**Remote-controlled tracked mower for slopes**

**Who needs it**
- Councils, road crews and orchard owners who cut banks too steep for a walking operator. Falls and rolling machines injure people there.

**What it does**
- It mows rough grass while its operator stands clear and steers by radio.

**Work**
- Slopes up to 45°, in any direction.
- At least 2.5 km/h on the level.
- Cut at least 450 mm wide, with its height set from afar between 25 and 160 mm.
- Six hours of mowing a day, far from mains power, with pauses of ten minutes at most.
- If cutting power fails, it still drives 200 m to a safe place.
- Enough light ahead to work at dusk.

**Size and mass**
- At most 1,100 mm long, 1,000 mm wide and 600 mm high in every setting, for garden gates and small trailers.
- Under 200 kg.
- Under 15 kPa on soft turf.

**Rough handling**
- 1,600 N on a single point under one track, as on a kerb.
- A hand hauling with 400 N on whatever stands highest.
- A person leaning on the front covers with 250 N.

**Safety**
- ISO 5395 for powered mowers.
- Radio control out to 200 m.
- When the signal is lost or stop is pressed, the tracks halt and the blade loses its drive within 1 s.

**Surroundings**
- Rain, dust, wet clippings and stones.

**Volume**
- 500 a year.

## Design

## What a 45° bank asks

I take 150 kg as the working mass. At 45° gravity pulls with 150 × 9.81 × 0.707 = 1,040 N. The track's cords run 97 mm from the sprocket's axis, so each sprocket needs 1,040 × 0.097 / 2 = 50 N m, and about 60 with rolling drag (an estimate). At 200 kg the slope alone asks 67 N m.

The ground sets the track. Two tracks 130 wide on a 620 wheelbase give 200 × 9.81 / (2 × 130 × 620) = 12 kPa at the mass limit, and 9 kPa at 150 kg.

## Where the power comes from, and where it sits

| Choice | Taken | Alternative | Why it loses |
|---|---|---|---|
| Energy | Petrol engine, generator, 24 V batteries | Batteries only | 14 N m at 2,800 rpm is 4.1 kW; six hours take 25 kWh, or 164 kg of cells at 150 Wh/kg |
| Blade drive | Engine on the deck, blade on its crankshaft | Engine on the frame, belt to the deck | The belt would have to follow 160 mm of lift |
| Lift | One actuator at each side | One in the middle | The engine's cylinder head ends 64 mm behind the lift shaft's axis; an actuator is 185 long when shut |
| Frame | Load-bearing plate walls, 4 mm | Frame of 30 mm tube with cladding | 26 mm lost at each side leaves a cut of 460 |

The walls stand 584 apart inside. The deck hangs between them, the tracks run outside, and the batteries and electrics fill a rear box. Behind the crankshaft the deck tapers. At its full width, 274 from the middle, it would strike the gearcases as it rises, for they reach in to 256.

## Tracks that hold on and stay on

Each gearmotor gives 500 W through 36:1, rated 48 N m and 110 at peak. A 45° climb is therefore an overload; the motor's supplier must say how long it may last. At 83 rpm, twelve teeth on a 50.8 pitch give 3.0 km/h. A spring brake acts when power drops; at 45° and 200 kg it must hold 67 N m at each sprocket, which isn't confirmed yet.

At 110 N m the track pulls with 110 / 0.097 = 1.13 kN. Two such runs, 34 mm beyond the 20 mm shaft's shoulder, bend it to 98 MPa. With 70 MPa of torsion that makes 156 MPa before the keyway's notch. The gearmotor's supplier must confirm the notched shaft's fatigue life and the bearings for this overhung load.

Three cast wheels a side run between the guide lugs, each on two 6204 bearings. On a kerb the roller takes 1,600 N. Even without help from its clamped spacers, the M12 axle bolt sees 800 × 37 / 94 = 315 MPa at its thread root, against 640. Two gussets a side brace the beam against the wall.

The end axles slide in slots, pushed by M10 screws and yokes. From the set position the front axle has 23 mm left outward and the rear one 7.

## Raising an engine with the deck

The deck with its engine weighs about 45 kg. Four equal arms of 120 keep it level, and tie rods link the front shaft to the rear cranks. An 80 stroke on levers of 60 turns the shaft through 84°, so the cutting height runs from 19 to 179.

The weight puts 45 × 9.81 × 0.12 = 53 N m on the shaft with the arms level. Through the whole travel the actuators need at most 925 N together on level ground and about 1,230 N on a steep slope, before friction. Each is rated 1,500 N, so one can push the deck alone while the other lags. Their rear pins sit in slots of 6 mm, so one may lag that far without straining the other.

## Cutting among stones, inside steel

Two knives swing on a carrier and fold back from a stone. At 2,800 rpm a knife of 0.21 kg pulls with 0.21 × 0.199 × 293² = 3.6 kN. Its tip runs 256 from the axis, 14 inside the skirt. Steel reaches 6 below the cutting plane all round. Clippings leave by two rear windows behind a rubber flap; the lower edges lie 14 above the cutting plane.

The engine shakes the deck at 2,800 / 60 = 47 Hz. Two ribs should lift the plate's first mode to about 85 Hz, but the second harmonic is near, at 93; deeper ribs are to be worked out, then tested.

An A-section belt drives the generator at about 4,100 rpm. The generator slides to tension it, so there is no idler. At its full 2 kW, at most 2.1 kW of the crankshaft's 4.1 is left for the blade.

Blade, flywheel and generator rotor together have an inertia of about 0.06 kg m² at the crankshaft. The engine's own drag of some 2 N m would let them run on for 0.06 × 293 / 2 = 9 s (estimates). So the engine has a flywheel brake of 8 N m, which stops them in 0.06 × 293 / 8 = 2.2 s. A spring sets it; a magnet pulls it off as the starter turns, and holds it off while the engine runs. The engine's maker must confirm the torque.

## Pieces for 500 a year

Laser, press brake, lathe and a welding jig suit this number. Press tools and die casting would not earn back their tooling.

| Pieces | Material | Process | What it asks of the shape |
|---|---|---|---|
| Side walls | S355, 4 mm | Laser | Openings all in one plane |
| Beams, cheeks, gussets, rails | S235 | Laser, brake, saw | Weld edges open to the torch |
| Rear box, door, hood, shoulders | DC01, 2 mm | Laser, brake | Inside radius of one thickness |
| End wheels, rollers | Ductile iron | Sand casting, turning | Draft, and stock on turned faces |
| Sprockets, hubs | S355 | Laser; turning | Bore and keyway finished after welding |
| Lift shaft, stubs, push levers | S355 | Saw, turning, milling; laser | Stepped flats clock the levers |
| Arms, tie levers, deck, ribs, lugs | S235 | Laser, brake | Tabs locate the deck's ribs and lugs |
| Pivot bushes | Phosphor bronze | Turning | One set-up |
| Pins, pulleys, blade hub | C45 | Turning, broaching | Keyways run through |
| Knives | 42CrMo4, 45 HRC | Laser, bending, hardening, grinding | Edge ground after hardening |
| Lamp tubes, feet, bezels | Stainless 304 | Saw, laser, brake, turning | Saddles and spigots place the welds |
| Board cover, vent cups | ABS V0 | Moulding | 1.5° of draft |

Engine, generator, gearmotors, tracks, actuators, batteries, bearings, belt, lamps and switches are bought.

## Wires that follow a moving deck

Two 12 V, 20 Ah batteries feed the tracks through an 80 A fuse, the main switch and a contactor. The generator charges them through a regulator and its own 80 A fuse, on the batteries' side of that switch. Its three 10 mm² cores and the engine's leads leave the box through glands and hang in loops that pay out as the deck sinks. The leads to actuators and lamps follow the walls. The box's lip laps 20 mm over the door to shed rain. There are no hoses to the deck.

Stop button, key, main switch and lost signal all drop the relays. That cuts the contactor and sets the flywheel brake, whose lever grounds the ignition.

## Building and servicing it

1. Press in the clinch parts, weld the frame and coat it.
2. Fit lift shaft, cranks and actuators, then gearmotors, sprockets and wheels.
3. Lay on the tracks and tension them.
4. Fit the box's electrics.
5. Build the deck aside, raise it from below and pin it. Set the tie rods to length on the hanging deck.
6. Fit covers and lamps, then batteries and door.

Removing the rear door opens the way to the batteries and electrics. Each knife comes off with one bolt and its jam nut.

## Against the brief

| Target | Verdict |
|---|---|
| 45° in any direction | Missed straight uphill: it tips at an estimated 47°, or 45° with the deck up. Above 35° it must go across or backward up, deck low. Before release the rear axles must move aft, on longer beams and tracks, until it tips as far beyond 45° as it now does beyond 35°; how far is to be worked out within the 1,100 mm. The sprockets must rise too, for a flatter track wraps fewer of their teeth, and turning will take more torque. Tipping angles across and backward up are to be worked out. Grip must reach tan 45° = 1.0, which wet grass may not give without spikes on the tracks. The engine's maker must confirm lubrication and float carburettor at that tilt, or another engine is needed. Grip, brake and engine then to be tested |
| 2.5 km/h | Met, 3.0 |
| Cut 450 wide, 25 to 160 high | Width and range met, 512 and 19 to 179; setting a height from afar isn't shown, for nothing reports it |
| Six hours, short pauses | To be tested; petrol refills in minutes |
| 200 m without the engine | Met on level ground by calculation: four minutes at 52 A use 3.5 of 20 Ah. Up a 45° slope about 65 A would use 4.3; what the batteries yield at that draw is to be tested |
| Light at dusk | Four lamps; to be tested |
| 1,100 × 1,000 × 600 | Met, 970 × 890 × 534 with the deck fully up |
| 200 kg | 150 estimated; to be weighed |
| 15 kPa | Missed by estimate: 9 on average at 150 kg, but an estimated 15 under the rear wheels, where more of the weight lies. The longer tracks must bring that down too; to be worked out, then tested |
| 1,600 N on a kerb | Axle bolt holds; welded beam to be tested |
| 400 N haul, 250 N lean | To be tested |
| ISO 5395 | Skirt depth and flywheel brake designed in; thrown stones and blade run-down to be tested |
| 200 m radio, stop within 1 s | Receiver rated 300 m; both to be tested |
| Rain, dust, clippings, stones | Seals, filters and swinging knives fitted; to be tested |
| 500 a year | Processes suit it; welding and assembly hours to be worked out |

The model doesn't have the changes to the tracks yet: it still has the shorter beams and tracks, and the rear axles and sprockets in their old places.

Weak spots still open:
- No sensor reports the cutting height; the lift shaft needs one.
- The actuators' drive chips can't bear their 2.5 A limit stroke after stroke; stronger ones must replace them.
- A strip of 189 mm stays uncut beside a wall; the buyer is yet to be asked whether that will do.

design.py (build123d, millimetres) builds the pieces and their assembly, and ends with product, the parts list, where each made piece names the folder of its shop programs. Its other words: bodies: what moves as one, the first standing still; joins: how the copies of a body hold; joints: a tree, each at 0 in the pose drawn; loops: pins that close a linkage; couples: gears, screws, belts and cables; cables: drawn only; order: each copy with the way it comes from, and how far; show: about six seconds of the product at work; yearly: how many are made in a year; spec: the ratings, loads, sizes and flows of such a product; drives: what moves each axis; tools: tool points with their payload. Part 1 of 4:

FILE: design.py
"""Remote-controlled tracked slope mower: a petrol engine turns the blade and a generator, two gearmotors drive the tracks.

The nose points to -x, the left side to -y. Sizes across the machine are given from its middle plane.
"""
import math

from build123d import *


LEFT, RIGHT = SIDES = (-1, 1)
SHEET, PLATE, LEVER, STOUT, HEAVY = 2, 4, 6, 8, 12  # steel thicknesses; a bend's inside radius is one thickness, unless it is named
LEAD_IN = 0.5  # chamfer at the mouths of bores and the ends of spigots
MOULD_DRAFT, MOULD_WALL = 1.5, 2  # degrees and mm, on the moulded plastics
TAB_PLAY, TAB_L = 0.2, PLATE - 0.5  # tabs and spigots that place a piece for welding
CLEAR = {3: 3.4, 4: 4.5, 5: 5.5, 6: 6.6, 8: 9, 10: 11, 12: 13}  # ISO 273 clearance holes
PITCH = {3: 0.5, 4: 0.7, 5: 0.8, 6: 1, 8: 1.25, 10: 1.5, 12: 1.75}
HEXAGON = {4: (7, 2.8, 3.2), 6: (10, 4, 5.2), 8: (13, 5.3, 6.8), 10: (16, 6.4, 8.4), 12: (18, 7.5, 10.8)}  # flats, head, nut
WASHER = {6: (6.4, 12, 1.6), 8: (8.4, 16, 1.6), 12: (13, 24, 2.5)}
CLINCH = {5: (6.4, 8.7, 2), 6: (8.7, 11, 4)}  # shank, body, height
KEY = {17: (5, 3, 2.3), 20: (6, 3.5, 2.8), 25: (8, 4, 3.3)}  # DIN 6885 by shaft: width, depth in shaft, depth in hub

# Side walls
WALL_IN = 292
WALL_OUT = WALL_IN + PLATE
BEAM_TOP = 146
WALL_FOOT = BEAM_TOP - PLATE
SHOULDER_X, SHOULDER_Y, SHOULDER_TOP = (-347, -58), 235, 442
WALL_EAR = ((-327, SHOULDER_TOP), (-308, 473), (-210, 473), (-182, SHOULDER_TOP))
WALL_VALLEY = (-14, 409)
WALL_KEEL = ((390, WALL_FOOT), (-325, WALL_FOOT))
ACTUATOR_WINDOW = ((-336, 310), (-326, 393), (-102, 407), (-105, 310))
CRANK_WINDOW_AT, CRANK_WINDOW = (13, 337.5), (130, 55)
TIE_SLOT, TIE_SLOT_FIRST, TIE_SLOT_STEP, TIE_SLOT_COUNT = (18, 5), (20, 388), (35, 7), 7
TIE_SLOTS = [(TIE_SLOT_FIRST[0] + k * TIE_SLOT_STEP[0], TIE_SLOT_FIRST[1] + k * TIE_SLOT_STEP[1]) for k in range(TIE_SLOT_COUNT)]
SPARE_HOLES = (((-352, 273), 16), ((-78, 343), 8), ((-94, 343), 5), ((290, 368), 6))
SPARE_SLOT_AT, SPARE_SLOT = (290, 391), (22, 8)
SWIRL_AT, SWIRL_EYE, SWIRL_COUNT = (410, 358), 13, 8
SWIRL_TIPS, SWIRL_BELLY, SWIRL_BACK = ((-10, -16), (-63, 18)), (-44, -12), (-39, -5)
SHOULDER_SCREWS = ((-335, 385), (-79, 426))
HOOD_SCREWS = ((-405, 318), (-413, 268))
LAMP_SCREWS = ((-297, 460), (-212, 460))
CLIP_SCREWS = ((-148, 250), (250, 385))

# Rails and cross tubes
TUBE_W, TUBE_H, TUBE_WALL = 30, 40, 2
RAIL_X, RAIL_Z, TUBE_VENT = (-365, 100), 292, 5
RAIL_IN, RAIL_TOP = WALL_IN - TUBE_W, RAIL_Z + TUBE_H / 2

# Track beams
TRACK_Y, BEAM_X, BEAM_HALF_W = 380, -8, 50
BEAM_GAP = 2 * (BEAM_HALF_W - PLATE)
BEAM_TOP_HALF, BEAM_EAR_AT, BEAM_EAR_R = 310, 314, 34
AXLE_SLOT = (250, 325)
BEAM_NOTCH, BEAM_NOTCH_Z = (143, 182), 90
WHEEL_SLOT_W, ROLLER_SLOT, WHEEL_SLOT_FROM = 34, 104, 210
GUSSET_X, GUSSET_W, GUSSET_H = (-150, 46), 100, 80
TENSION_PLATE_AT, TENSION_PLATE_H, TENSION_SCREW = 184, 62, 60
YOKE_W, YOKE_T, YOKE_REACH = 30, 6, 89
YOKE_FLAT, YOKE_TAPER = 25, 2  # from so far behind the axle its legs close in by so many degrees, so that its stiff back clears the cheeks
LEDGE_L, LEDGE_BACK, LEDGE_TOP = 56, 8, -YOKE_W / 2 - 0.5  # its top is given from the axle

# Running gear
TRACK_W, CARCASS, TREAD, LINKS = 130, 12, 14, 37
TRACK_IN = CARCASS + TREAD
GUIDE_GAP, GUIDE_H, TRACK_HOLE = 32, 20, (32, 18)
WHEEL_X, WHEEL_R, ROLLER_R, RIM_W = (-310, 310), 77, 60, 28
AXLE_Z, ROLLER_Z = TRACK_IN + WHEEL_R, TRACK_IN + ROLLER_R
RIM_DEPTH, WEB, HUB_D, HUB_W, DRAFT = 14, 10, 64, 46, 2  # DRAFT: mm of taper on the rim's cast flanks, and half as much on the hub's
BEARING_BORE, BEARING_D, BEARING_W, BEARING_GAP = 20, 47, 14, 8  # 6204
BEARING_SEAT, SEAT_SHOULDER = BEARING_D - 0.02, 41
BEARING_FACE = BEARING_GAP / 2 + BEARING_W
CIRCLIP_GROOVE, CIRCLIP_GROOVE_W, CIRCLIP_T = 49.5, 1.85, 1.75  # DIN 472, 47
SPACER_D, SPACER_BORE, SPIGOT_D, SPIGOT_L, SLEEVE_BORE = 27, 12.5, 19.98, 17, 20.25
AXLE_PLAY = 0.2  # a side, so that a wheel slides in between the welded cheeks; the axle bolt closes it, but it is drawn open
AXLE_HALF = BEAM_GAP / 2 - AXLE_PLAY
ROLLER_SPACER = AXLE_HALF - BEARING_FACE
WHEEL_SPACER = ROLLER_SPACER - YOKE_T
YOKE_BACK_HALF = AXLE_HALF - (YOKE_REACH - YOKE_FLAT) * math.tan(math.radians(YOKE_TAPER))
SPROCKET_X, SPROCKET_Z, SPROCKET_ROOT, SPROCKET_TIP, TEETH = 175, 262, 91, 104, 12  # the track's cords lie on a pitch of 50.8
TOOTH_BASE, TOOTH_TIP = 24, 10
SPROCKET_WINDOW, WINDOW_ANGLE, WINDOW_TURN = (35, 74), 66, -84
SPROCKET_HUB_D, SPROCKET_HUB_L, SPROCKET_PILOT = 48, 40, 36
SPROCKET_FACE = TRACK_Y + HEAVY / 2
MOTOR_RISE, MOTOR_CAP_D, MOTOR_D, MOTOR_SNOUT, MOTOR_SHAFT = 70, 106, 100, 56, 20
GEARCASE_T, MOTOR_CAN_L, MOTOR_END_L = 36, 76, 20
MOTOR_BOLTS = ((-42, 8), (42, 8), (-26, -34), (26, -34))
MOTOR_PLUG = (238, 392)  # y and z of the motor's lead
END_WASHER_D = 28

# Deck lift
PIVOT_X, PIVOT_D, SHAFT_D = (-300, -15), 20, 25
BUSH_D, BUSH_FLANGE_D, BUSH_FLANGE = 24, 32, 2
END_FLOAT = 0.6
SHAFT_END = RAIL_IN - BUSH_FLANGE - END_FLOAT
PIVOT_HEAD_AF, PIVOT_HEAD, PIVOT_THREAD, PIVOT_TAPPED = 27, 7, 20, 24
PIVOT_SHOULDER = WALL_OUT + END_FLOAT - SHAFT_END
LEAN = 3  # degrees that the levers lean forward as the mower stands, with its arms level
PUSH_R, TIE_R, ARM_R, BOSS_R, ARM_TIP_R = 60, 48, 120, 20, 15
ARM_Y, TIE_Y, PUSH_Y = LEVER_SEATS = (211, 230, 250)  # inner faces
FLAT_STEP = 1  # each lever sits on a flat that is this much deeper than the one before, against its shoulder
STUB_L, TIE_NECK = 56, 22
CHEEK_Y, CHEEK_R = 283, 15
CHEEK_HEEL, LEVER_TIP = (54, 0), (71, 6)  # centres of the round ends; the tips swing under the hood's edge
BRIDGE_AT, BRIDGE_D, BRIDGE_SPIGOT, BRIDGE_W = (76, 9), 14, 10, CHEEK_Y - PUSH_Y - LEVER  # along the lever and ahead of it
ACTUATOR_Y, ACTUATOR_PIN, STROKE = 272.5, (-77, 337), 80
ACTUATOR_SHUT = STROKE + 105  # between the pins, as actuators of this class are sold
ACTUATOR_W, ACTUATOR_LUG, ACTUATOR_MOTOR_Z, ROD_D, ROD_L = 34, 12, 34, 18, 135
ACTUATOR_GEAR, ACTUATOR_MOTOR_END, ACTUATOR_TUBE_END, ACTUATOR_NOSE = (26, 50), 128, 149, 157
EAR_GAP, EAR_R, EAR_FOOT, EAR_SLOT = ACTUATOR_LUG + 1, 12, 16, 6
FORK_W, FORK_L, FORK_SLOT = 16, 48, 32  # DIN 71752 G8x32
TIE_ROD_L = 215
PIN_PLAY = 0.25
PINS = {8: (12, 2, 6, 0.7), 12: (18, 3, 9, 1.1)}  # head, head height, DIN 6799 groove, clip thickness
CLIP_D, PIN_UNDER = {8: 12, 12: 18.5}, {8: 0.04, 12: 0.1}
PIN_FLOAT, PIN_TAIL, CLIP_PLAY = 0.9, 2.5, 0.05  # the float takes up plate, weld and paint
PIN_BUSH_D, PIN_BUSH_FLANGE_D, PIN_BUSH_FLANGE = 14, 20, 1  # ISO 3547 flanged bush 12 x 14 x 7
LUG_PLAY = 1  # a side, for the scatter of two weldments
LUG_Y = ARM_Y - 2 * PIN_BUSH_FLANGE - LUG_PLAY - LEVER
EYE_GRIP, EAR_GRIP, LUG_GRIP = CHEEK_Y + PLATE - PUSH_Y, EAR_GAP + 2 * PLATE, ARM_Y + LEVER - LUG_Y

# Deck and blade, with x from the crankshaft and z from the deck's top
CRANK_X, MID_CUT, BLADE_DROP = -18, 100, 85
DECK_TOP = MID_CUT + BLADE_DROP
LUG_H, LUG_FOOT, DECK_TAB = RAIL_Z - DECK_TOP, 50, 24
DECK_FRONT, DECK_WAIST, DECK_TAIL, DECK_REAR, DECK_HALF, DECK_TAIL_HALF = -300, 54, 284, 312, 270, 173  # the halves inside the skirts
SKIRT = BLADE_DROP + 6  # steel reaches below the cutting plane all round, as ISO 5395 asks
CHUTE_AT, CHUTE = (84, -57), (150, 28)  # y and z of the two windows by which clippings leave, above the blade's plane
RIB_X, RIB_H, RIB_HALF, RIB_TAB_Y = (-124, 90), 36, 250, 150
FLAP_T, FLAP_TOP, FLAP_SCREW_Z, STRIP_W = 4, -14, -28, 22
FLAP_W, FLAP_H, FLAP_CORNER, FLAP_SCREW_Y = 340, SKIRT + FLAP_TOP, 5, (-150, -80, 80, 150)
ENGINE_PCD, ENGINE_PILOT, CRANK_D = 203, 60, 25  # the 8 inch bolt circle and the keyed shaft of vertical mower engines
ENGINE_BOLTS = [(ENGINE_PCD / 2 * math.cos(math.radians(a)), ENGINE_PCD / 2 * math.sin(math.radians(a))) for a in (60, 180, 300)]
EXHAUST_AT, TAILPIPE_D, TAILPIPE_WALL, TAILPIPE_Z, TAILPIPE_AIR = (-160, 145), 25, 1.5, (-12, 50), 3.5
GENERATOR_X, GENERATOR_D, GENERATOR_H, GENERATOR_EARS, GENERATOR_SHAFT = 231, 124, 120, 88, 17
BELT_SLACK, BELT_TAKE_UP = 19, 25  # the generator slides in to fit the belt, and out to tension it
PULLEY_TOP, PULLEY_L, BELT_W, BELT_H, GROOVE_DEPTH, GROOVE_ANGLE = -7, 20, 13, 8, 12, 34  # A section, ISO 4183 grooves for pulleys up to 118
ENGINE_PULLEY_D, GENERATOR_PULLEY_D = 112, 78  # the belt is 711 long inside; 2,800 rpm give the generator 4,100
BELT_Z, PULLEY_FOOT = PULLEY_TOP - PULLEY_L / 2, PULLEY_TOP - PULLEY_L
BLADE_PIVOT, BLADE_L, BLADE_W, BLADE_PLAY = 150, 105, 50, 0.5  # the cut is 512 wide
STEP_FROM, BLADE_STEP, STEP_ANGLE, BLADE_BEND = 26, 10, 20, 12  # the edge runs below the heads of all screws
EDGE_FROM, EDGE_ANGLE, EDGE_LAND = 58, 28, 0.4
WING_FROM, WING_TO, WING_W, WING_ANGLE = 60, 93, 24, 18
BLADE_BUSH_D, BLADE_BUSH_BORE, BLADE_BUSH_L, BLADE_BUSH_FLANGE_D, BLADE_BUSH_FLANGE = 20, 12.2, PLATE + BLADE_PLAY, 32, 2
CARRIER_L, CARRIER_W, CARRIER_PILOT, CARRIER_SCREWS = 2 * BLADE_PIVOT + BLADE_W, 60, 34, 31
CARRIER_TOP = -BLADE_DROP + BLADE_STEP + BLADE_BUSH_L + STOUT
BLADE_HUB_L, BLADE_HUB_D, BLADE_FLANGE_D, BLADE_FLANGE, BLADE_PILOT_L = PULLEY_FOOT - CARRIER_TOP, 45, 84, 10, 6
BLADE_WASHER_D = 46
GUARD_X, GUARD_HALF, GUARD_DEPTH, GUARD_RIM = (-60, 298), 64, 37, 77
GUARD_TAB, GUARD_TABS, GUARD_SCREW_Y = 24, (-18, 128, 284), 80
COVER_X, COVER_HALF, COVER_H, COVER_FOOT = (160, 311), 141, 235, 17  # its feet pass between the track motors
COVER_SCREW_X, COVER_SCREW_Y = (185, 270), 150
COVER_VENT, COVER_VENT_AT, COVER_VENT_STEP, COVER_VENT_COUNT = (70, 7), (238, 131), 16, 7

# Engine, with x from the crankshaft and z from its mounting face
CASE_TOP, SHROUD_TOP, STARTER_TOP = 146, 220, 268
STARTER_R, STARTER_FOOT_R, STARTER_BOLT_R = 77, 92, 100
TANK_TOP, FILLER_AT, FILLER_D = 230, (112, -100), 56
STARTER_MOTOR_AT, DIPSTICK_AT = (-10, 108), (44, 122)

# Hood and lamps
NOSE_X, NOSE_TOP, NOSE_FOOT, HOOD_SLOPE = -432, 339, 203, 19.5
HOOD_TOP, HOOD_END = SHOULDER_TOP + SHEET, -98
HOOD_KNEE = NOSE_X + (HOOD_TOP - NOSE_TOP) / math.tan(math.radians(HOOD_SLOPE))
HOOD_WIDE_TO, HOOD_EAR_Y, HOOD_EAR_SCREW = 86, 264, (-109, 251)
HOOD_VENTS = (((32, 110), (95, 116), (141, 190), (105, 193)), ((177, 114), (223, 117), (267, 202), (219, 197)))  # up the slope, across
HOOD_BAY = ((190, 0), (206, 58), (243, 96), (306, 126))
HOOD_BAY_END = 145
HOOD_CHEEK = ((-346, 332), (-398, 306), (-427, 306))
NOSE_CHEEK_W, NOSE_CHEEK_TOP, NOSE_SLOT_AT, NOSE_SLOT = 37, 304, (-410, 214), (18, 6)
HOOD_PLAY = 0.3  # a side, so that the hood slides over the welded frame; its screws close it, but it is drawn open
HOOD_IN = WALL_OUT + HOOD_PLAY
METER_AT, METER = 131, (25, 54)
HEADLAMP_Y, HEADLAMP_Z, LAMP_THREAD, LAMP_THREAD_PITCH, LAMP_STEM = 210, 256, 20, 1.5, 18
LAMP_TUBE_X, LAMP_TUBE_Y, LAMP_TUBE_Z, LAMP_TUBE_D, LAMP_TUBE_WALL = (-362, -151), 272, 505, 51, 1.5
BEZEL_D, BEZEL_L, BEZEL_SPIGOT, BEZEL_SPIGOT_L, BEZEL_CUP, BEZEL_CUP_L = 52, 16, 47.6, 6, 42, 12
BEZEL_NOTCH_W, BEZEL_NOTCH_L, BEZEL_NOTCHES = 6, 8, 6
LAMP_LEAD_X, SLEEVE_D = -258, 14
FOOT_POST, FOOT_W, FOOT_H = 20, 22, 28
SHOULDER_DEPTH, SHOULDER_LIP, SHOULDER_EAR = 70, 30, 22

# Rear box
BOX_X, BOX_TOP, BOX_FLOOR, BOX_FOOT = 316, 468, 194, 170
BOX_RIDGE, BOX_REAR, BOX_SLOPE = 408, 505, 48
BOX_LIP, DOOR_FROM = 32, 12  # the lip laps over the door, so that rain runs off
SEAL_W, SEAL_T, SEAL_FITTED = 6, 3, 2  # foam tape, squeezed by a third
DOOR_SEAL = (26, 146)  # from and to, down the slope
PEG_D, PEG_L, PEG_Y = 6, 20, 235  # two pegs stand on the box's floor and carry the door when its screws are out
DOOR_SCREW_S, DOOR_SCREW_Z, DOOR_SCREW_Y = 22, 179, (-265, 0, 265)  # down the slope, low on the rear face, and across
STOP_X, PANEL_HOLE, PANEL_ROW = 362, 22.5, 66
PANEL = {"lamp": -100, "key": 0, "socket": 100, "reset": 190}  # y of each
ISOLATOR_AT, ANTENNA_AT, ANTENNA_HOLE = (-245, 300), (245, 300), 20.5  # on the door's upright face
GLAND_THREAD, BIG_GLAND_THREAD = 20, 25
GLAND_BORE = {GLAND_THREAD: 12, BIG_GLAND_THREAD: 17}
GLANDS = {"motor": MOTOR_PLUG, "front": (268, 424)}  # y and z on each side
ENGINE_GLAND, EARTH_GLAND, GENERATOR_GLAND = (205, 350), (170, 350), (-205, 350)
# Units on the box's front wall: centre y and z, and the spacing of their M4 screws
WALL_UNITS = {"left driver": (-130, 404, 158, 50), "right driver": (130, 404, 158, 50), "regulator": (-160, 254, 144, 0),
              "contactor": (10, 330, 56, 0), "solenoid": (-80, 330, 56, 0), "fuse": (0, 388, 68, 0), "receiver": (262, 260, 0, 50)}
BOARD_AT, BOARD, BOARD_T, BOARD_HOLES, STANDOFF_L = (140, 266), (160, 100), 1.6, (150, 90), 10
HEADER_POST = (49, 3)  # a post at each end of the header takes the push of the plug and of the seal
HEADER, HEADER_FLANGE, HEADER_SEAT, HEADER_H, PLUG_H = (64, 26), (78, 40), 16, 32, 46  # AMPSEAL 776231, 35 ways
WAY_ROWS, WAY_PITCH, WAY_HOLE = (12, 11, 12), 4, 1.75
WAYS = [((k - (count - 1) / 2) * WAY_PITCH, (1 - row) * WAY_PITCH) for row, count in enumerate(WAY_ROWS) for k in range(count)]
BOARD_TOP = STANDOFF_L - SHEET + BOARD_T
CASE_ROOM, CASE_RIM, CASE_STUDS = (BOARD[0] + 4, BOARD[1] + 4), 4.5, (188, 80)  # the board's cover
CASE_H = BOARD_TOP + HEADER_SEAT + SEAL_FITTED
LEADS = ("key", "solenoid", "contactor", "left tube", "right tube", "flywheel brake", "stop",
         "lamp", "reset", "left driver", "left headlamp", "right headlamp", "right driver", "receiver",
         "fan", "minus", "left actuator", "lift", "right actuator")  # as they leave the plug, in rows of seven
BATTERY, BATTERY_X = (77, 181, 167), 440
BATTERY_Y = BATTERY[1] / 2
TRAY_PLAY, PAD_T, PAD_FITTED, PAD_LEG = 0.5, 6, 4, 50  # the foam pad is squeezed by a third
STRAP_HALF, STRAP_H = BATTERY[1] + PAD_FITTED, BATTERY[2] + PAD_FITTED
TRAY_LIP, STRAP_W, STRAP_SCREW_Y, STRAP_END, STRAP_X = 20, 30, 204, 216, 452
FAN, FAN_T, FAN_HOLES, FAN_TURN = 80, 15, 71.5, -16
VENT_D, VENT_H, VENT_POST, VENT_RIB, MAT_T = 130, 15, 8.5, (16, 1.2), 8  # the cups behind the swirls

BASE = (Align.CENTER, Align.CENTER, Align.MIN)
TOP = (Align.CENTER, Align.CENTER, Align.MAX)
UP, DOWN, FORE, AFT = (0, 0, 1), (0, 0, -1), (-1, 0, 0), (1, 0, 0)
HOOD_PLANE = Plane((NOSE_X, 0, NOSE_TOP), x_dir=(math.cos(math.radians(HOOD_SLOPE)), 0, math.sin(math.radians(HOOD_SLOPE))),
                   z_dir=(-math.sin(math.radians(HOOD_SLOPE)), 0, math.cos(math.radians(HOOD_SLOPE))))
LIP_PLANE = Plane((BOX_RIDGE, 0, BOX_TOP), x_dir=(math.cos(math.radians(BOX_SLOPE)), 0, -math.sin(math.radians(BOX_SLOPE))),
                  z_dir=(math.sin(math.radians(BOX_SLOPE)), 0, math.cos(math.radians(BOX_SLOPE))))
PANEL_PLANE = LIP_PLANE.offset(-SHEET)
BOX_WALL = Plane.YZ.offset(BOX_X + SHEET)


def polar(r, angle, centre=(0, 0)):
    return centre[0] + r * math.cos(math.radians(angle)), centre[1] + r * math.sin(math.radians(angle))


def side_view(plane, s, n=0):
    """x and z of the point that lies s along a sloping plane and n above it."""
    point = plane.from_local_coords((s, 0, n))
    return point.X, point.Z


def knee(n):
    """x and z of the point where the box's slope, n above its lip, meets its rear face."""
    x, z = side_view(LIP_PLANE, 0, n)
    return BOX_REAR, z - (BOX_REAR - x) * math.tan(math.radians(BOX_SLOPE))


def grid(centre, width, height):
    """The corners of a hole pattern; two holes where one spacing is zero."""
    return sorted({(centre[0] + i * width / 2, centre[1] + k * height / 2) for i in SIDES for k in SIDES})


def folded(points, t, radius=None):
    """Section of a folded sheet: one face runs through the points, and the metal lies to its left."""
    radius = radius or t
    points = [Vector(*p) for p in points]
    ways = [(b - a).normalized() for a, b in zip(points, points[1:])]
    lefts = [Vector(-w.Y, w.X) for w in ways]
    other = [p + (a + b) * t / (1 + a.dot(b)) for p, a, b in zip(points, lefts[:1] + lefts, lefts + lefts[-1:])]
    section = Face(Wire.make_polygon(points + other[::-1]))
    for p, q, a, b in zip(points[1:], other[1:], ways, ways[1:]):
        outer, inner = (p, q) if a.cross(b).Z > 0 else (q, p)
        for corner, r in ((inner, radius), (outer, radius + t)):
            section = section.fillet_2d(r, [section.vertices().sort_by_distance(corner)[0]])
    return section


def flange(start, end, normal, t, depth):
    """A flange folded square from the edge start-end of a flat face, which lies to the edge's left; normal points out of that face."""
    edge = Vector(end) - Vector(start)
    section = Plane(start, x_dir=edge.cross(Vector(normal)), z_dir=-edge) * folded([(2 * t, -depth), (2 * t, 0), (-t, 0)], t)
    return Solid.extrude(section, edge)


def wrap(wheels, grow=0):
    """The straights of a band round wheels (x, y, r) listed anticlockwise: for each its angle of leaving, its start and its end."""
    runs = []
    for (x0, y0, r0), (x1, y1, r1) in zip(wheels, wheels[1:] + wheels[:1]):
        angle = math.degrees(math.atan2(y1 - y0, x1 - x0) - math.acos((r0 - r1) / math.hypot(x1 - x0, y1 - y0)))
        runs.append((angle, polar(r0 + grow, angle, (x0, y0)), polar(r1 + grow, angle, (x1, y1))))
    return runs


def band(wheels, grow=0):
    """The closed line round those wheels."""
    runs, edges = wrap(wheels, grow), []
    for (x, y, r), (came, _, arrival), (leaves, start, end) in zip(wheels, runs[-1:] + runs, runs):
        edges.append(Edge.make_three_point_arc(arrival, polar(r + grow, came + (leaves - came) % 360 / 2, (x, y)), start))
        edges.append(Edge.make_line(start, end))
    return Wire(edges)


def arc_slot(inner, outer, angle):
    """A sector of a ring, centred on +x."""
    a, b, c, d = polar(inner, angle / 2), polar(inner, -angle / 2), polar(outer, -angle / 2), polar(outer, angle / 2)
    return Face(Wire([Edge.make_three_point_arc(a, (inner, 0), b), Edge.make_line(b, c), Edge.make_three_point_arc(c, (outer, 0), d), Edge.make_line(d, a)]))


def half_section(points):
    """A turned piece's half section from its (radius, z) corners."""
    return Face(Wire.make_polygon([(r, 0, z) for r, z in points]))


def mouths(part, d):
    """The round edges of that diameter on a turned piece's two end faces."""
    ends = part.edges().group_by(Axis.Z)
    return [edge for edge in (ends[0] + ends[-1]).filter_by(GeomType.CIRCLE) if abs(2 * edge.radius - d) < 0.005]


def keyway(shaft):
    """Section of a hub's keyway, which lies toward +x."""
    width, _, depth = KEY[shaft]
    return Face(Wire.make_polygon([(0, -width / 2), (shaft / 2 + depth, -width / 2), (shaft / 2 + depth, width / 2), (0, width / 2)]))


def key_seat(shaft, z, length):
    """The room that a parallel key takes in a shaft along z."""
    width, depth, _ = KEY[shaft]
    with BuildPart() as seat:
        with BuildSketch(Plane.YZ.offset(shaft / 2 - depth)):
            with Locations((0, z)):
                SlotOverall(length, width, rotation=90)
        extrude(amount=width)
    return seat.part


# ---------------------------------------------------------------- frame

FAN_STUDS = [polar(FAN_HOLES / math.sqrt(2), FAN_TURN + 45 + 90 * k, SWIRL_AT) for k in range(4)]


def make_side_wall():
    under_hood = 2 * SHEET + 0.5
    nose, under_door = NOSE_X + under_hood, -2 * SHEET - SEAL_FITTED
    hood_line = lambda x: NOSE_TOP + (x - NOSE_X) * math.tan(math.radians(HOOD_SLOPE)) - under_hood / math.cos(math.radians(HOOD_SLOPE))
    with BuildPart() as wall:
        with BuildSketch() as outline:
            Polygon(*reversed([(nose, NOSE_FOOT), (nose, hood_line(nose)), (SHOULDER_X[0], hood_line(SHOULDER_X[0])), (SHOULDER_X[0], SHOULDER_TOP),
                               *WALL_EAR, (SHOULDER_X[1], SHOULDER_TOP), WALL_VALLEY, (BOX_X, BOX_TOP), (BOX_RIDGE, BOX_TOP),
                               side_view(LIP_PLANE, DOOR_FROM - 1), side_view(LIP_PLANE, DOOR_FROM - 1, under_door), knee(under_door),
                               (BOX_REAR, BOX_FOOT), *WALL_KEEL]), align=None)
            fillet(outline.vertices().group_by(Axis.Y)[-1], 18)
            fillet(outline.vertices().sort_by_distance(WALL_VALLEY)[0], 20)
            fillet(outline.vertices().group_by(Axis.X)[-1] + [outline.vertices().sort_by_distance((SHOULDER_X[0], SHOULDER_TOP))[0]], 4)
        extrude(amount=PLATE)
        with BuildSketch() as windows:
            Polygon(*reversed(ACTUATOR_WINDOW), align=None)
            fillet(windows.vertices(), 10)
            with Locations(CRANK_WINDOW_AT):
                RectangleRounded(*CRANK_WINDOW, 20)
            with Locations((SPROCKET_X, SPROCKET_Z + MOTOR_RISE)):
                Circle(MOTOR_CAP_D / 2 + 1)
            with Locations((SPROCKET_X, SPROCKET_Z)):
                Circle(MOTOR_SNOUT / 2 + 0.25)
            with Locations(*TIE_SLOTS):
                SlotOverall(*TIE_SLOT, rotation=math.degrees(math.atan2(*TIE_SLOT_STEP[::-1])))
            with Locations(SPARE_SLOT_AT):
                SlotOverall(*SPARE_SLOT, rotation=90)
        extrude(amount=PLATE, mode=Mode.SUBTRACT)
        with BuildSketch(mode=Mode.PRIVATE) as crescent:
            with BuildLine():
                ThreePointArc(SWIRL_TIPS[0], SWIRL_BELLY, SWIRL_TIPS[1])
                ThreePointArc(SWIRL_TIPS[1], SWIRL_BACK, SWIRL_TIPS[0])
            make_face()
            fillet(crescent.vertices(), 0.8)
        with BuildSketch():
            with Locations(SWIRL_AT):
                Circle(SWIRL_EYE / 2)
                with PolarLocations(0, SWIRL_COUNT):
                    add(crescent.sketch)
        extrude(amount=PLATE, mode=Mode.SUBTRACT)
        holes = [([(x, RAIL_Z) for x in PIVOT_X], BUSH_D + 1), ([(SPROCKET_X + x, SPROCKET_Z + z) for x, z in MOTOR_BOLTS], CLEAR[8]),
                 (SHOULDER_SCREWS, CLEAR[5]), ((*LAMP_SCREWS, *HOOD_SCREWS, *CLIP_SCREWS), CLEAR[6]), (FAN_STUDS, 4),
                 *(([place], d) for place, d in SPARE_HOLES)]
        for places, d in holes:
            with Locations(*places):
                Hole(d / 2)
    return wall.part


def beam_openings():
    """Axle slots and the roller's hole, the same in both cheeks of a beam."""
    with BuildSketch() as openings:
        with Locations(*[(end * sum(AXLE_SLOT) / 2, AXLE_Z) for end in SIDES]):
            SlotCenterToCenter(AXLE_SLOT[1] - AXLE_SLOT[0], CLEAR[12])
        with Locations((0, ROLLER_Z)):
            Circle(CLEAR[12] / 2)
    return openings.sketch


def make_track_beam():
    """Top and outer cheek of the left beam; y is measured from the track's middle."""
    inner, outer = TRACK_Y - WALL_OUT, -BEAM_HALF_W
    cheek = Plane.XZ.offset(BEAM_HALF_W - PLATE)
    with BuildPart() as beam:
        with BuildSketch(Plane.YZ):
            add(folded([(inner, BEAM_TOP), (outer, BEAM_TOP), (outer, AXLE_Z)], PLATE))
        extrude(amount=BEAM_TOP_HALF, both=True)
        with BuildSketch(cheek):
            with Locations((0, AXLE_Z)):
                SlotCenterToCenter(2 * BEAM_EAR_AT, 2 * BEAM_EAR_R)
        extrude(amount=PLATE)
        with BuildSketch(cheek):
            add(beam_openings())
        extrude(amount=PLATE, mode=Mode.SUBTRACT)
        with BuildSketch(Plane.XY.offset(BEAM_TOP)):
            RectangleRounded(ROLLER_SLOT, WHEEL_SLOT_W, 3)
            with Locations(*[(end * BEAM_TOP_HALF, 0) for end in SIDES]):
                RectangleRounded(2 * (BEAM_TOP_HALF - WHEEL_SLOT_FROM), WHEEL_SLOT_W, 3)
        extrude(amount=-PLATE, mode=Mode.SUBTRACT)
        with Locations(*[(end * sum(BEAM_NOTCH) / 2, outer / 2, BEAM_NOTCH_Z) for end in SIDES]):  # a spanner reaches the tension screws here
            Box(BEAM_NOTCH[1] - BEAM_NOTCH[0], BEAM_HALF_W, BEAM_TOP - BEAM_NOTCH_Z, align=BASE, mode=Mode.SUBTRACT)
    return beam.part


def make_beam_cheek():
    with BuildPart() as cheek:
        with BuildSketch():
            with Locations((0, AXLE_Z)):
                SlotCenterToCenter(2 * BEAM_EAR_AT, 2 * BEAM_EAR_R)
                Rectangle(2 * BEAM_TOP_HALF, WALL_FOOT - AXLE_Z, align=(Align.CENTER, Align.MIN))
            add(beam_openings(), mode=Mode.SUBTRACT)
        extrude(amount=PLATE)
    return cheek.part


def make_tension_plate():
    half, top = BEAM_GAP / 2, WALL_FOOT - AXLE_Z
    with BuildPart() as plate:
        with BuildSketch() as outline:
            with Locations((0, top)):
                Rectangle(2 * half, TENSION_PLATE_H, align=(Align.CENTER, Align.MAX))
            chamfer(outline.vertices().group_by(Axis.Y)[-1], PLATE + 2)
        extrude(amount=HEAVY)
        Hole(10 / 2)
    return plate.part


def make_yoke_ledge():
    """It lies between the cheeks, against the tension plate, and keeps a slackened yoke in line with its screw."""
    with BuildPart() as ledge:
        with BuildSketch():
            Rectangle(LEDGE_L, BEAM_GAP, align=(Align.MIN, Align.CENTER))
            with Locations((LEDGE_BACK, 0)):
                RectangleRounded(2 * LEDGE_L, WHEEL_SLOT_W, 3, align=(Align.MIN, Align.CENTER), mode=Mode.SUBTRACT)
        extrude(amount=-PLATE)
    return ledge.part


def make_gusset():
    land, relief = 8, 6
    with BuildPart() as gusset:
        with BuildSketch():
            Polygon((relief, 0), (GUSSET_W, 0), (GUSSET_W, land), (land, GUSSET_H), (0, GUSSET_H), (0, relief), align=None)
        extrude(amount=PLATE)
    return gusset.part


def frame_tube_section():
    with BuildSketch() as section:
        RectangleRounded(TUBE_W, TUBE_H, TUBE_WALL + 1)
        RectangleRounded(TUBE_W - 2 * TUBE_WALL, TUBE_H - 2 * TUBE_WALL, 1, mode=Mode.SUBTRACT)
    return section.sketch


def make_rail():
    with BuildPart() as rail:
        with BuildSketch(Plane.YZ.offset(RAIL_X[0])):
            add(frame_tube_section())
        extrude(amount=RAIL_X[1] - RAIL_X[0])
        with Locations(*[Plane.XZ.shift_origin((x, 0, 0)) for x in PIVOT_X]):
            Hole(BUSH_D / 2)
    return rail.part


def make_cross_tube():
    with BuildPart() as tube:
        with BuildSketch(Plane.YZ):
            add(frame_tube_section())
        extrude(amount=WALL_IN, both=True)
        Cylinder(TUBE_VENT / 2, TUBE_H, align=TOP, mode=Mode.SUBTRACT)  # vents and drains the tube, whose ends are welded shut
    return tube.part


def make_actuator_ear():
    """The deck's weight keeps the pin at the slot's rear end. An actuator that lags or stops early rides forward in it,
    so that the two can't strain each other, and the deck can rise over a hump."""
    height = ACTUATOR_PIN[1] - RAIL_TOP
    with BuildPart() as ear:
        with BuildSketch():
            with Locations((-EAR_SLOT / 2, 0)):
                SlotCenterToCenter(EAR_SLOT, 2 * EAR_R)
            Polygon((-EAR_SLOT - EAR_R, 0), (-EAR_SLOT - EAR_FOOT, -height), (EAR_FOOT, -height), (EAR_R, 0), align=None)
            with Locations((-EAR_SLOT / 2, 0)):
                SlotCenterToCenter(EAR_SLOT, 8 + PIN_PLAY, mode=Mode.SUBTRACT)
        extrude(amount=PLATE)
    return ear.part


UNIT_SCREWS = [hole for y, z, width, height in WALL_UNITS.values() for hole in grid((y, z), width, height)]
GLAND_PLACES = [(side * y, z) for side in SIDES for y, z in GLANDS.values()] + [ENGINE_GLAND, EARTH_GLAND]
HEADER_POSTS = [(end * HEADER_POST[0], end * HEADER_POST[1]) for end in SIDES]
BOARD_POSTS = grid((0, 0), *BOARD_HOLES) + HEADER_POSTS
STANDOFFS, COVER_STUDS = [(BOARD_AT[0] + x, BOARD_AT[1] + y) for x, y in BOARD_POSTS], grid(BOARD_AT, *CASE_STUDS)
PEGS = [(side * PEG_Y, BOX_FLOOR + PEG_D / 2) for side in SIDES]
STRAP_SCREWS = [(STRAP_X, side * STRAP_SCREW_Y) for side in SIDES]


def make_rear_box():
    with BuildPart() as box:
        with BuildSketch(Plane.XZ):
            add(folded([side_view(LIP_PLANE, BOX_LIP), (BOX_RIDGE, BOX_TOP), (BOX_X, BOX_TOP), (BOX_X, BOX_FLOOR - SHEET),
                        (BOX_REAR - SHEET, BOX_FLOOR - SHEET), (BOX_REAR - SHEET, BOX_FOOT)], SHEET))
        extrude(amount=WALL_IN, both=True)
        holes = [(Plane.XY.offset(BOX_TOP), [(STOP_X, 0)], PANEL_HOLE), (Plane.XY.offset(BOX_FLOOR), STRAP_SCREWS, CLINCH[6][0]),
                 (BOX_WALL, UNIT_SCREWS, CLEAR[4]), (BOX_WALL, GLAND_PLACES, GLAND_THREAD + 0.5), (BOX_WALL, STANDOFFS, 4.2),
                 (BOX_WALL, [GENERATOR_GLAND], BIG_GLAND_THREAD + 0.5), (BOX_WALL, COVER_STUDS, 4),
                 (LIP_PLANE, [(DOOR_SCREW_S, y) for y in DOOR_SCREW_Y], CLEAR[6]),
                 (Plane.YZ.offset(BOX_REAR), [(y, DOOR_SCREW_Z) for y in DOOR_SCREW_Y], CLINCH[5][0])]
        for face, places, d in holes:
            with BuildSketch(face):
                with Locations(*places):
                    Circle(d / 2)
            extrude(amount=-SHEET, mode=Mode.SUBTRACT)
    return box.part


def make_door():
    with BuildPart() as door:
        with BuildSketch(Plane.XZ):
            add(folded([side_view(PANEL_PLANE, DOOR_FROM, -SHEET), knee(-2 * SHEET), (BOX_REAR, BOX_FOOT)], SHEET))
        extrude(amount=WALL_OUT, both=True)
        with BuildSketch(PANEL_PLANE):
            with Locations(*[(DOOR_SCREW_S, y) for y in DOOR_SCREW_Y]):
                Circle(CLINCH[5][0] / 2)
            with Locations(*[(PANEL_ROW, y) for y in PANEL.values()]):
                Circle(PANEL_HOLE / 2)
        extrude(amount=-SHEET, mode=Mode.SUBTRACT)
        with BuildSketch(Plane.YZ.offset(BOX_REAR)):
            with Locations(*[(y, DOOR_SCREW_Z) for y in DOOR_SCREW_Y]):
                Circle(CLEAR[6] / 2)
            with Locations(*PEGS):
                Circle(PEG_D / 2)
            with Locations(ISOLATOR_AT):
                Circle(PANEL_HOLE / 2)
            with Locations(ANTENNA_AT):
                Circle(ANTENNA_HOLE / 2)
        extrude(amount=SHEET, mode=Mode.SUBTRACT)
    return door.part


def make_battery_tray():
    half = BATTERY[0] / 2 + TRAY_PLAY + SHEET
    with BuildPart() as tray:
        with BuildSketch(Plane.XZ):
            add(folded([(-half, TRAY_LIP), (-half, 0), (half, 0), (half, TRAY_LIP)], SHEET))
        extrude(amount=STRAP_END, both=True)
        with Locations(*[(x - BATTERY_X, y) for x, y in STRAP_SCREWS]):
            Hole(CLEAR[6] / 2)
    return tray.part


def make_battery_strap():
    half, top = STRAP_HALF, STRAP_H
    with BuildPart() as strap:
        with BuildSketch(Plane.YZ):
            add(folded([(-STRAP_END, 0), (-half, 0), (-half, top), (half, top), (half, 0), (STRAP_END, 0)], SHEET))
        extrude(amount=STRAP_W / 2, both=True)
        with Locations(*[(0, y) for _, y in STRAP_SCREWS]):
            Hole(CLEAR[6] / 2)
    return strap.part


def cover_hollow():
    with BuildPart() as hollow:
        with BuildSketch(Plane.XY.offset(SEAL_FITTED)):
            RectangleRounded(*CASE_ROOM, 2)
        extrude(amount=CASE_H - SEAL_FITTED, taper=MOULD_DRAFT)
        fillet(hollow.edges().group_by(Axis.Z)[-1], MOULD_WALL / 2)
    return hollow.part


def make_board_cover():
    """It closes over the control board on foam seals, against the box's wall and the header's flange; four feet set their squeeze."""
    room_w, room_h = CASE_ROOM
    with BuildPart() as cover:
        with BuildSketch(Plane.XY.offset(SEAL_FITTED)):
            RectangleRounded(room_w + 2 * MOULD_WALL, room_h + 2 * MOULD_WALL, 2 + MOULD_WALL)
        extrude(amount=CASE_H + MOULD_WALL - SEAL_FITTED, taper=MOULD_DRAFT)
        fillet(cover.edges().group_by(Axis.Z)[-1], 1.5 * MOULD_WALL)
        with BuildSketch(Plane.XY.offset(SEAL_FITTED)):
            RectangleRounded(room_w + 2 * SEAL_W, room_h + 2 * SEAL_W, 2 + SEAL_W)
            with GridLocations(0, CASE_STUDS[1], 1, 2):
                SlotCenterToCenter(CASE_STUDS[0], 16)
        extrude(amount=CASE_RIM - SEAL_FITTED)
        fillet(cover.faces().filter_by(Plane.XY).group_by(Axis.Z)[1][0].inner_wires()[0].edges(), MOULD_WALL / 2)
        with GridLocations(*CASE_STUDS, 2, 2):
            Cylinder(4, CASE_RIM, align=BASE)
            Hole(CLEAR[4] / 2)
        add(cover_hollow(), mode=Mode.SUBTRACT)
        with BuildSketch(Plane.XY.offset(CASE_H)):
            RectangleRounded(HEADER[0] + 1, HEADER[1] + 1, 4)
        extrude(amount=MOULD_WALL, mode=Mode.SUBTRACT)
    return cover.part


def shroud_hollow():
    with BuildPart() as hollow:
        with BuildSketch():
            Circle(VENT_D / 2 - MOULD_WALL)
        extrude(amount=VENT_H - MOULD_WALL, taper=MOULD_DRAFT)
        fillet(hollow.edges().group_by(Axis.Z)[-1], MOULD_WALL / 2)
    return hollow.part


def make_vent_shroud():
    """A cup over the whole swirl, open at z = 0: all air passes its filter mat, and on the left the fan. Ribs on four posts hold the mat to the wall."""
    floor = VENT_H - MOULD_WALL
    with BuildPart() as shroud:
        with BuildSketch():
            Circle(VENT_D / 2)
        extrude(amount=VENT_H, taper=MOULD_DRAFT)
        fillet(shroud.edges().group_by(Axis.Z)[-1], 1.5 * MOULD_WALL)
        add(shroud_hollow(), mode=Mode.SUBTRACT)
        Hole(FAN / 2 - 2)
        with BuildSketch(Plane.XY.offset(floor)):
            with GridLocations(FAN_HOLES, FAN_HOLES, 2, 2):
                Circle(VENT_POST / 2)
        extrude(amount=-floor, taper=MOULD_DRAFT)
        for turn in (45, 135):
            with BuildSketch(Plane.XY.offset(floor)):
                with GridLocations(FAN_HOLES, FAN_HOLES, 2, 2):
                    Rectangle(*VENT_RIB, rotation=turn)
            extrude(amount=MAT_T - floor, taper=MOULD_DRAFT)
        with GridLocations(FAN_HOLES, FAN_HOLES, 2, 2):
            Cone(CLEAR[4] / 2 + 0.15, CLEAR[4] / 2, VENT_H, align=BASE, mode=Mode.SUBTRACT)
    return shroud.part


def make_filter_mat():
    """Open-cell filter foam."""
    with BuildPart() as mat:
        Cylinder(VENT_D / 2 - MOULD_WALL, MAT_T, align=BASE)
        with GridLocations(FAN_HOLES, FAN_HOLES, 2, 2):
            Hole(VENT_POST / 2)
    return mat.part


# ---------------------------------------------------------------- hood, shoulders and lamp tubes

def make_hood():
    half, bend = HOOD_IN - SHEET, 2 * SHEET
    neck, ear_from, start = SHOULDER_Y - 2, HOOD_KNEE + 4, 6
    slope = lambda s, y: HOOD_PLANE.from_local_coords((s, y, 0))
    with BuildPart() as hood:
        with BuildSketch(Plane.XZ):
            add(folded([(HOOD_END, HOOD_TOP), (HOOD_KNEE, HOOD_TOP), (NOSE_X, NOSE_TOP), (NOSE_X, NOSE_FOOT)], SHEET))
        extrude(amount=half)
        add(flange(slope(start, -half), slope(HOOD_WIDE_TO, -half), HOOD_PLANE.z_dir, SHEET, bend + 1))
        add(flange((NOSE_X, -half, NOSE_FOOT), (NOSE_X, -half, NOSE_CHEEK_TOP), FORE, SHEET, NOSE_CHEEK_W))
        with BuildSketch(Plane.XZ.offset(HOOD_IN)):
            Polygon(*reversed([side_view(HOOD_PLANE, start, -bend), side_view(HOOD_PLANE, HOOD_WIDE_TO, -bend),
                               side_view(HOOD_PLANE, HOOD_WIDE_TO, -bend - 4), *HOOD_CHEEK, side_view(HOOD_PLANE, start, -bend - 4)]), align=None)
        extrude(amount=SHEET)
        with BuildSketch(Plane.XZ.offset(HOOD_IN)):
            with Locations(*HOOD_SCREWS):
                Circle(CLEAR[6] / 2)
            with Locations(NOSE_SLOT_AT):
                SlotOverall(*NOSE_SLOT)
        extrude(amount=SHEET, mode=Mode.SUBTRACT)
        with BuildSketch(HOOD_PLANE):
            bay = [(s, -y) for s, y in HOOD_BAY]
            apex, bay_y = bay[0], bay[-1][1]
            brow = HOOD_PLANE.to_local_coords(Vector(HOOD_KNEE, 0, HOOD_TOP)).X
            with BuildLine():
                nose = TangentArc(apex, bay[1], tangent=(0, -1))
                cheek = TangentArc(bay[1], bay[2], tangent=nose % 1)
                TangentArc(bay[2], bay[3], tangent=cheek % 1)
                Polyline(bay[3], (brow + 2, bay_y), (brow + 2, 0), apex)
            make_face()
            for vent in HOOD_VENTS:
                Polygon(*reversed([(s, -y) for s, y in vent]), align=None)
            with Locations((METER_AT, 0)):
                Rectangle(*METER)
            with Locations((HOOD_WIDE_TO, -neck)):
                Rectangle(brow + 2 - HOOD_WIDE_TO, HOOD_IN - neck, align=(Align.MIN, Align.MAX))
        extrude(amount=bend, both=True, mode=Mode.SUBTRACT)
        with BuildSketch(Plane.XY.offset(HOOD_TOP)):
            Polygon((HOOD_KNEE, 0), (HOOD_KNEE, bay_y), (ear_from, bay_y), (HOOD_END, -HOOD_BAY_END), (HOOD_END, 0), align=None)
            Polygon((HOOD_KNEE, -neck), (HOOD_KNEE, -half), (HOOD_END, -half), (HOOD_END, -HOOD_EAR_Y), (ear_from, -HOOD_EAR_Y), (ear_from, -neck), align=None)
            with Locations((HOOD_EAR_SCREW[0], -HOOD_EAR_SCREW[1])):
                Circle(CLEAR[6] / 2)
        extrude(amount=-bend, mode=Mode.SUBTRACT)
        fillet(hood.edges().filter_by(Axis.Z).group_by(Axis.X)[-1], 5)
        with BuildSketch(Plane.YZ.offset(NOSE_X)):
            with Locations((-HEADLAMP_Y, HEADLAMP_Z)):
                Circle((LAMP_THREAD + 0.5) / 2)
        extrude(amount=SHEET, mode=Mode.SUBTRACT)
        mirror(about=Plane.XZ)
    return hood.part


def make_left_shoulder():
    bend = 2 * SHEET
    front, rear = SHOULDER_X[0] + bend, SHOULDER_X[1]
    outer, inner, top = -WALL_IN + bend, -SHOULDER_Y - bend, SHOULDER_TOP
    with BuildPart() as cover:
        with BuildSketch(Plane.YZ.offset(front)):
            add(folded([(-SHOULDER_Y, top - SHOULDER_DEPTH), (-SHOULDER_Y, top), (-WALL_IN, top), (-WALL_IN, top - SHOULDER_LIP)], SHEET))
        extrude(amount=rear - front)
        add(flange((front, inner - 1, top), (front, outer + 1, top), UP, SHEET, SHOULDER_DEPTH))
        add(flange((SHOULDER_X[0], outer, top - SHOULDER_DEPTH), (SHOULDER_X[0], outer, top - SHOULDER_LIP - 4), FORE, SHEET, SHOULDER_EAR))
        with BuildSketch(Plane.XZ.offset(WALL_IN - SHEET)):
            with Locations(*SHOULDER_SCREWS):
                Circle(CLINCH[5][0] / 2)
        extrude(amount=SHEET, mode=Mode.SUBTRACT)
        with BuildSketch(Plane.XY.offset(top)):
            with Locations((HOOD_EAR_SCREW[0], -HOOD_EAR_SCREW[1])):
                Circle(CLINCH[5][0] / 2)
            with Locations((LAMP_LEAD_X, -LAMP_TUBE_Y)):
                Circle(SLEEVE_D / 2)
        extrude(amount=-SHEET, mode=Mode.SUBTRACT)
    return cover.part


def make_right_shoulder():
    with BuildPart() as cover:
        add(make_left_shoulder().mirror(Plane.XZ))
    return cover.part


def make_lamp_foot_a():
    """Its screw hole lies at the origin, the wall behind it at y = 0, and the post with the tube's saddle toward +x."""
    tube_y, tube_z = WALL_IN - LAMP_TUBE_Y, LAMP_TUBE_Z - LAMP_SCREWS[0][1]
    with BuildPart() as foot:
        with BuildSketch():
            add(folded([(-11, 0), (FOOT_POST, 0), (FOOT_POST, tube_y + FOOT_W / 2)], PLATE))
        extrude(amount=FOOT_H / 2, both=True)
        with BuildSketch(Plane.YZ.offset(FOOT_POST - PLATE)):
            with Locations((tube_y, 0)):
                Rectangle(FOOT_W, tube_z, align=(Align.CENTER, Align.MIN))
            with Locations((tube_y, tube_z)):
                Circle(LAMP_TUBE_D / 2, mode=Mode.SUBTRACT)
        extrude(amount=PLATE)
        with Locations(Plane.XZ):
            Hole(CLEAR[6] / 2)
    return foot.part


def make_lamp_foot_b():
    with BuildPart() as foot:
        add(make_lamp_foot_a().mirror(Plane.YZ))
    return foot.part


def make_lamp_tube():
    with BuildPart() as tube:
        with BuildSketch(Plane.YZ.offset(LAMP_TUBE_X[0])):
            Circle(LAMP_TUBE_D / 2)
            Circle(LAMP_TUBE_D / 2 - LAMP_TUBE_WALL, mode=Mode.SUBTRACT)
        extrude(amount=LAMP_TUBE_X[1] - LAMP_TUBE_X[0])
        with Locations((LAMP_LEAD_X, 0, 0)):
            Cylinder(SLEEVE_D / 2, LAMP_TUBE_D, align=TOP, mode=Mode.SUBTRACT)
    return tube.part


def make_lamp_bezel():
    with BuildPart() as bezel:
        Cylinder(BEZEL_D / 2, BEZEL_L, align=BASE)
        Cylinder(BEZEL_SPIGOT / 2, BEZEL_SPIGOT_L, align=TOP)
        chamfer(mouths(bezel, BEZEL_D) + mouths(bezel, BEZEL_SPIGOT), 2 * LEAD_IN)
        with Locations((0, 0, BEZEL_L)):
            CounterBoreHole(LAMP_THREAD / 2, BEZEL_CUP / 2, BEZEL_CUP_L)
            with PolarLocations(BEZEL_D / 2, BEZEL_NOTCHES):
                Box(BEZEL_D / 2, BEZEL_NOTCH_W, BEZEL_NOTCH_L, align=TOP, mode=Mode.SUBTRACT)
    return bezel.part


# ---------------------------------------------------------------- running gear

def wheel_blank(radius, stock=0):
    """Half section of a wheel with drafted flanks, with stock on the faces that are turned."""
    hub, rim = HUB_D / 2, radius - RIM_DEPTH
    upper = [(radius + stock, RIM_W / 2), (rim, RIM_W / 2), (rim - DRAFT, WEB / 2), (hub + DRAFT / 2, WEB / 2), (hub, HUB_W / 2 + stock),
             (0, HUB_W / 2 + stock)]
    section = half_section([(radius + 1.2 * stock, 0)] * (stock > 0) + upper + [(r, -z) for r, z in reversed(upper)])
    return section.fillet_2d(4, [v for v in section.vertices() if abs(abs(v.Z) - WEB / 2) < 0.01])


def wheel(radius):
    with BuildPart() as body:
        revolve(wheel_blank(radius), Axis.Z)
        with Locations((0, 0, HUB_W / 2)):
            CounterBoreHole(SEAT_SHOULDER / 2, BEARING_SEAT / 2, HUB_W / 2 + BEARING_FACE)
        chamfer(mouths(body, BEARING_SEAT), 2 * LEAD_IN)
        with Locations((0, 0, BEARING_FACE)):
            Cylinder(CIRCLIP_GROOVE / 2, CIRCLIP_GROOVE_W, align=BASE, mode=Mode.SUBTRACT)
    return body.part


def make_end_wheel():
    return wheel(WHEEL_R)


def make_roller():
    return wheel(ROLLER_R)


def axle_spacer(length):
    with BuildPart() as spacer:
        Cylinder(SPACER_D / 2, length, align=TOP)
        Cylinder(SPIGOT_D / 2, SPIGOT_L, align=BASE)
        Hole(SPACER_BORE / 2)
        chamfer(mouths(spacer, SPIGOT_D) + mouths(spacer, SPACER_BORE), LEAD_IN)
    return spacer.part


def make_wheel_spacer():
    return axle_spacer(WHEEL_SPACER)

def make_roller_spacer():
    return axle_spacer(ROLLER_SPACER)


def make_bearing_sleeve():
    with BuildPart() as sleeve:
        Cylinder(SPACER_D / 2, BEARING_GAP)
        Hole(SLEEVE_BORE / 2)
        chamfer(mouths(sleeve, SLEEVE_BORE), LEAD_IN)
    return sleeve.part


def make_yoke():
    """The axle lies along y through the origin; the tension screw bears on the back, toward -x."""
    leg = [(YOKE_W / 2, AXLE_HALF), (-YOKE_FLAT, AXLE_HALF), (-YOKE_REACH, YOKE_BACK_HALF)]
    with BuildPart() as yoke:
        with BuildSketch():
            add(folded(leg + [(x, -y) for x, y in leg[::-1]], YOKE_T))
        extrude(amount=YOKE_W / 2, both=True)
        with Locations(Plane.XZ):
            Hole(CLEAR[12] / 2)
    return yoke.part


def make_sprocket():
    flank = math.sqrt(SPROCKET_ROOT ** 2 - (TOOTH_BASE / 2) ** 2)
    with BuildPart() as sprocket:
        with BuildSketch(mode=Mode.PRIVATE) as window:
            Circle(SPROCKET_WINDOW[1])
            Circle(SPROCKET_WINDOW[0], mode=Mode.SUBTRACT)
            Polygon((0, 0), polar(SPROCKET_TIP, -WINDOW_ANGLE / 2), polar(SPROCKET_TIP, WINDOW_ANGLE / 2), align=None, mode=Mode.INTERSECT)
            fillet(window.vertices().filter_by(lambda v: abs(v.Y) > 1), 10)
        with BuildSketch():
            Circle(SPROCKET_ROOT)
            with PolarLocations(0, TEETH):
                Polygon((flank, -TOOTH_BASE / 2), (SPROCKET_TIP, -TOOTH_TIP / 2), (SPROCKET_TIP, TOOTH_TIP / 2), (flank, TOOTH_BASE / 2), align=None)
            with PolarLocations(0, 3, WINDOW_TURN):
                add(window.sketch, mode=Mode.SUBTRACT)
        extrude(amount=-HEAVY)
        Hole((SPROCKET_PILOT + 0.3) / 2)
    return sprocket.part


def make_sprocket_hub():
    with BuildPart() as hub:
        Cylinder(SPROCKET_PILOT / 2, SPROCKET_HUB_L, align=TOP)
        with Locations((0, 0, -HEAVY)):
            Cylinder(SPROCKET_HUB_D / 2, SPROCKET_HUB_L - HEAVY, align=TOP)
        Hole(MOTOR_SHAFT / 2)
        chamfer(mouths(hub, SPROCKET_PILOT) + mouths(hub, MOTOR_SHAFT), LEAD_IN)
        extrude(keyway(MOTOR_SHAFT), SPROCKET_HUB_L, both=True, mode=Mode.SUBTRACT)
    return hub.part


def plate_washer(outside, screw, t):
    with BuildPart() as washer:
        Cylinder(outside / 2, t, align=BASE)
        Hole(CLEAR[screw] / 2)
    return washer.part


def make_end_washer():
    return plate_washer(END_WASHER_D, 8, PLATE)


def make_blade_washer():
    return plate_washer(BLADE_WASHER_D, 10, STOUT)


# ---------------------------------------------------------------- deck lift

def flat_height(seat):
    """How far from the shaft's axis the flat lies that carries the lever at that seat."""
    return SHAFT_D / 2 - FLAT_STEP * (LEVER_SEATS.index(seat) + 1)


def lever_eye(seat, turn):
    """The hole by which a lever sits on its flat, which faces up when the lever stands at that angle."""
    with BuildSketch() as eye:
        Circle((SHAFT_D + TAB_PLAY) / 2)
        with PolarLocations(flat_height(seat) + TAB_PLAY / 2, 1, 90 - turn):
            Rectangle(SHAFT_D, SHAFT_D, align=(Align.MIN, Align.CENTER), mode=Mode.SUBTRACT)
    return eye.sketch


def fork_holes():
    """For the actuator's pin and the bridge, the same in lever and cheek."""
    with BuildSketch() as holes:
        with Locations((PUSH_R, 0)):
            Circle((8 + PIN_PLAY) / 2)
        with Locations(BRIDGE_AT):
            Circle((BRIDGE_SPIGOT + TAB_PLAY) / 2)
    return holes.sketch


def make_push_lever():
    with BuildPart() as lever:
        with BuildSketch():
            add(Face(band([(0, 0, BOSS_R), (*LEVER_TIP, CHEEK_R)])))
            add(lever_eye(PUSH_Y, 90 + LEAN), mode=Mode.SUBTRACT)
            add(fork_holes(), mode=Mode.SUBTRACT)
        extrude(amount=LEVER)
    return lever.part


def make_tie_lever():
    """Its neck is slim, so that it swings clear in the slot of the fork end."""
    with BuildPart() as lever:
        with BuildSketch() as outline:
            Circle(BOSS_R)
            SlotCenterPoint((TIE_R / 2, 0), (TIE_R, 0), TIE_NECK)
            fillet(outline.vertices().filter_by_position(Axis.X, 0, BOSS_R, (False, False)), 6)
            add(lever_eye(TIE_Y, 90 + LEAN), mode=Mode.SUBTRACT)
        extrude(amount=LEVER)
        with Locations((TIE_R, 0)):
            Hole((8 + PIN_PLAY) / 2)
    return lever.part


def make_lift_arm():
    with BuildPart() as arm:
        with BuildSketch():
            add(Face(band([(0, 0, BOSS_R), (ARM_R, 0, ARM_TIP_R)])))
            add(lever_eye(ARM_Y, 0), mode=Mode.SUBTRACT)
        extrude(amount=LEVER)
        with Locations((ARM_R, 0)):
            Hole(PIN_BUSH_D / 2)
    return arm.part


def make_lever_cheek():
    with BuildPart() as cheek:
        with BuildSketch():
            add(Face(band([(*CHEEK_HEEL, CHEEK_R), (*LEVER_TIP, CHEEK_R)])))
            add(fork_holes(), mode=Mode.SUBTRACT)
        extrude(amount=PLATE)
    return cheek.part


def make_lever_bridge():
    with BuildPart() as bridge:
        Cylinder(BRIDGE_SPIGOT / 2, BRIDGE_W + 2 * TAB_L)
        chamfer(mouths(bridge, BRIDGE_SPIGOT), LEAD_IN)
        Cylinder(BRIDGE_D / 2, BRIDGE_W)
    return bridge.part


def shaft_end_cuts(seats):
    """What is cut from a shaft's end at z = 0: the stepped flats toward +y, and the thread for the pivot bolt."""
    with BuildPart() as cuts:
        for seat in seats:
            with Locations((0, flat_height(seat), 0)):
                Box(SHAFT_D, SHAFT_D / 2, SHAFT_END - seat, align=(Align.CENTER, Align.MIN, Align.MAX))
        Cylinder(12 / 2, PIVOT_TAPPED, align=TOP)
        Cylinder(10.2 / 2, PIVOT_TAPPED + 5, align=TOP)
    return cuts.part


def make_lift_shaft():
    with BuildPart() as shaft:
        Cylinder(SHAFT_D / 2, 2 * SHAFT_END)
        with Locations((0, 0, SHAFT_END), Pos(0, 0, -SHAFT_END) * Rot(0, 180, 0)):
            add(shaft_end_cuts(LEVER_SEATS), mode=Mode.SUBTRACT)
    return shaft.part


def make_crank_stub():
    with BuildPart() as stub:
        Cylinder(SHAFT_D / 2, STUB_L, align=TOP)
        add(shaft_end_cuts((ARM_Y, TIE_Y)), mode=Mode.SUBTRACT)
    return stub.part


# The journal's play lets it tilt a third of a degree in its bush, more than the welded shaft bows
PIVOT_JOURNAL, PIVOT_RELIEF, PIVOT_RELIEF_D, THREAD_LEAD = PIVOT_D - 0.2, 4, 9.5, 1.2


def make_pivot_bolt():
    """It is drawn tight against the shaft's end, with thread locker, and turns with the shaft in the greased bush."""
    with BuildPart() as bolt:
        with BuildSketch():
            RegularPolygon(PIVOT_HEAD_AF / 2, 6, major_radius=False)
        extrude(amount=PIVOT_HEAD)
        end, tip = -PIVOT_SHOULDER, -PIVOT_SHOULDER - PIVOT_THREAD
        revolve(half_section([(0, 0), (PIVOT_JOURNAL / 2, 0), (PIVOT_JOURNAL / 2, end + LEAD_IN), (PIVOT_JOURNAL / 2 - LEAD_IN, end),
                              (PIVOT_RELIEF_D / 2, end), (PIVOT_RELIEF_D / 2, end - PIVOT_RELIEF), (12 / 2, end - PIVOT_RELIEF),
                              (12 / 2, tip + THREAD_LEAD), (12 / 2 - THREAD_LEAD, tip), (0, tip)]), Axis.Z)
    return bolt.part


BUSH_FIT, BUSH_L = BUSH_D + 0.07, WALL_OUT - RAIL_IN
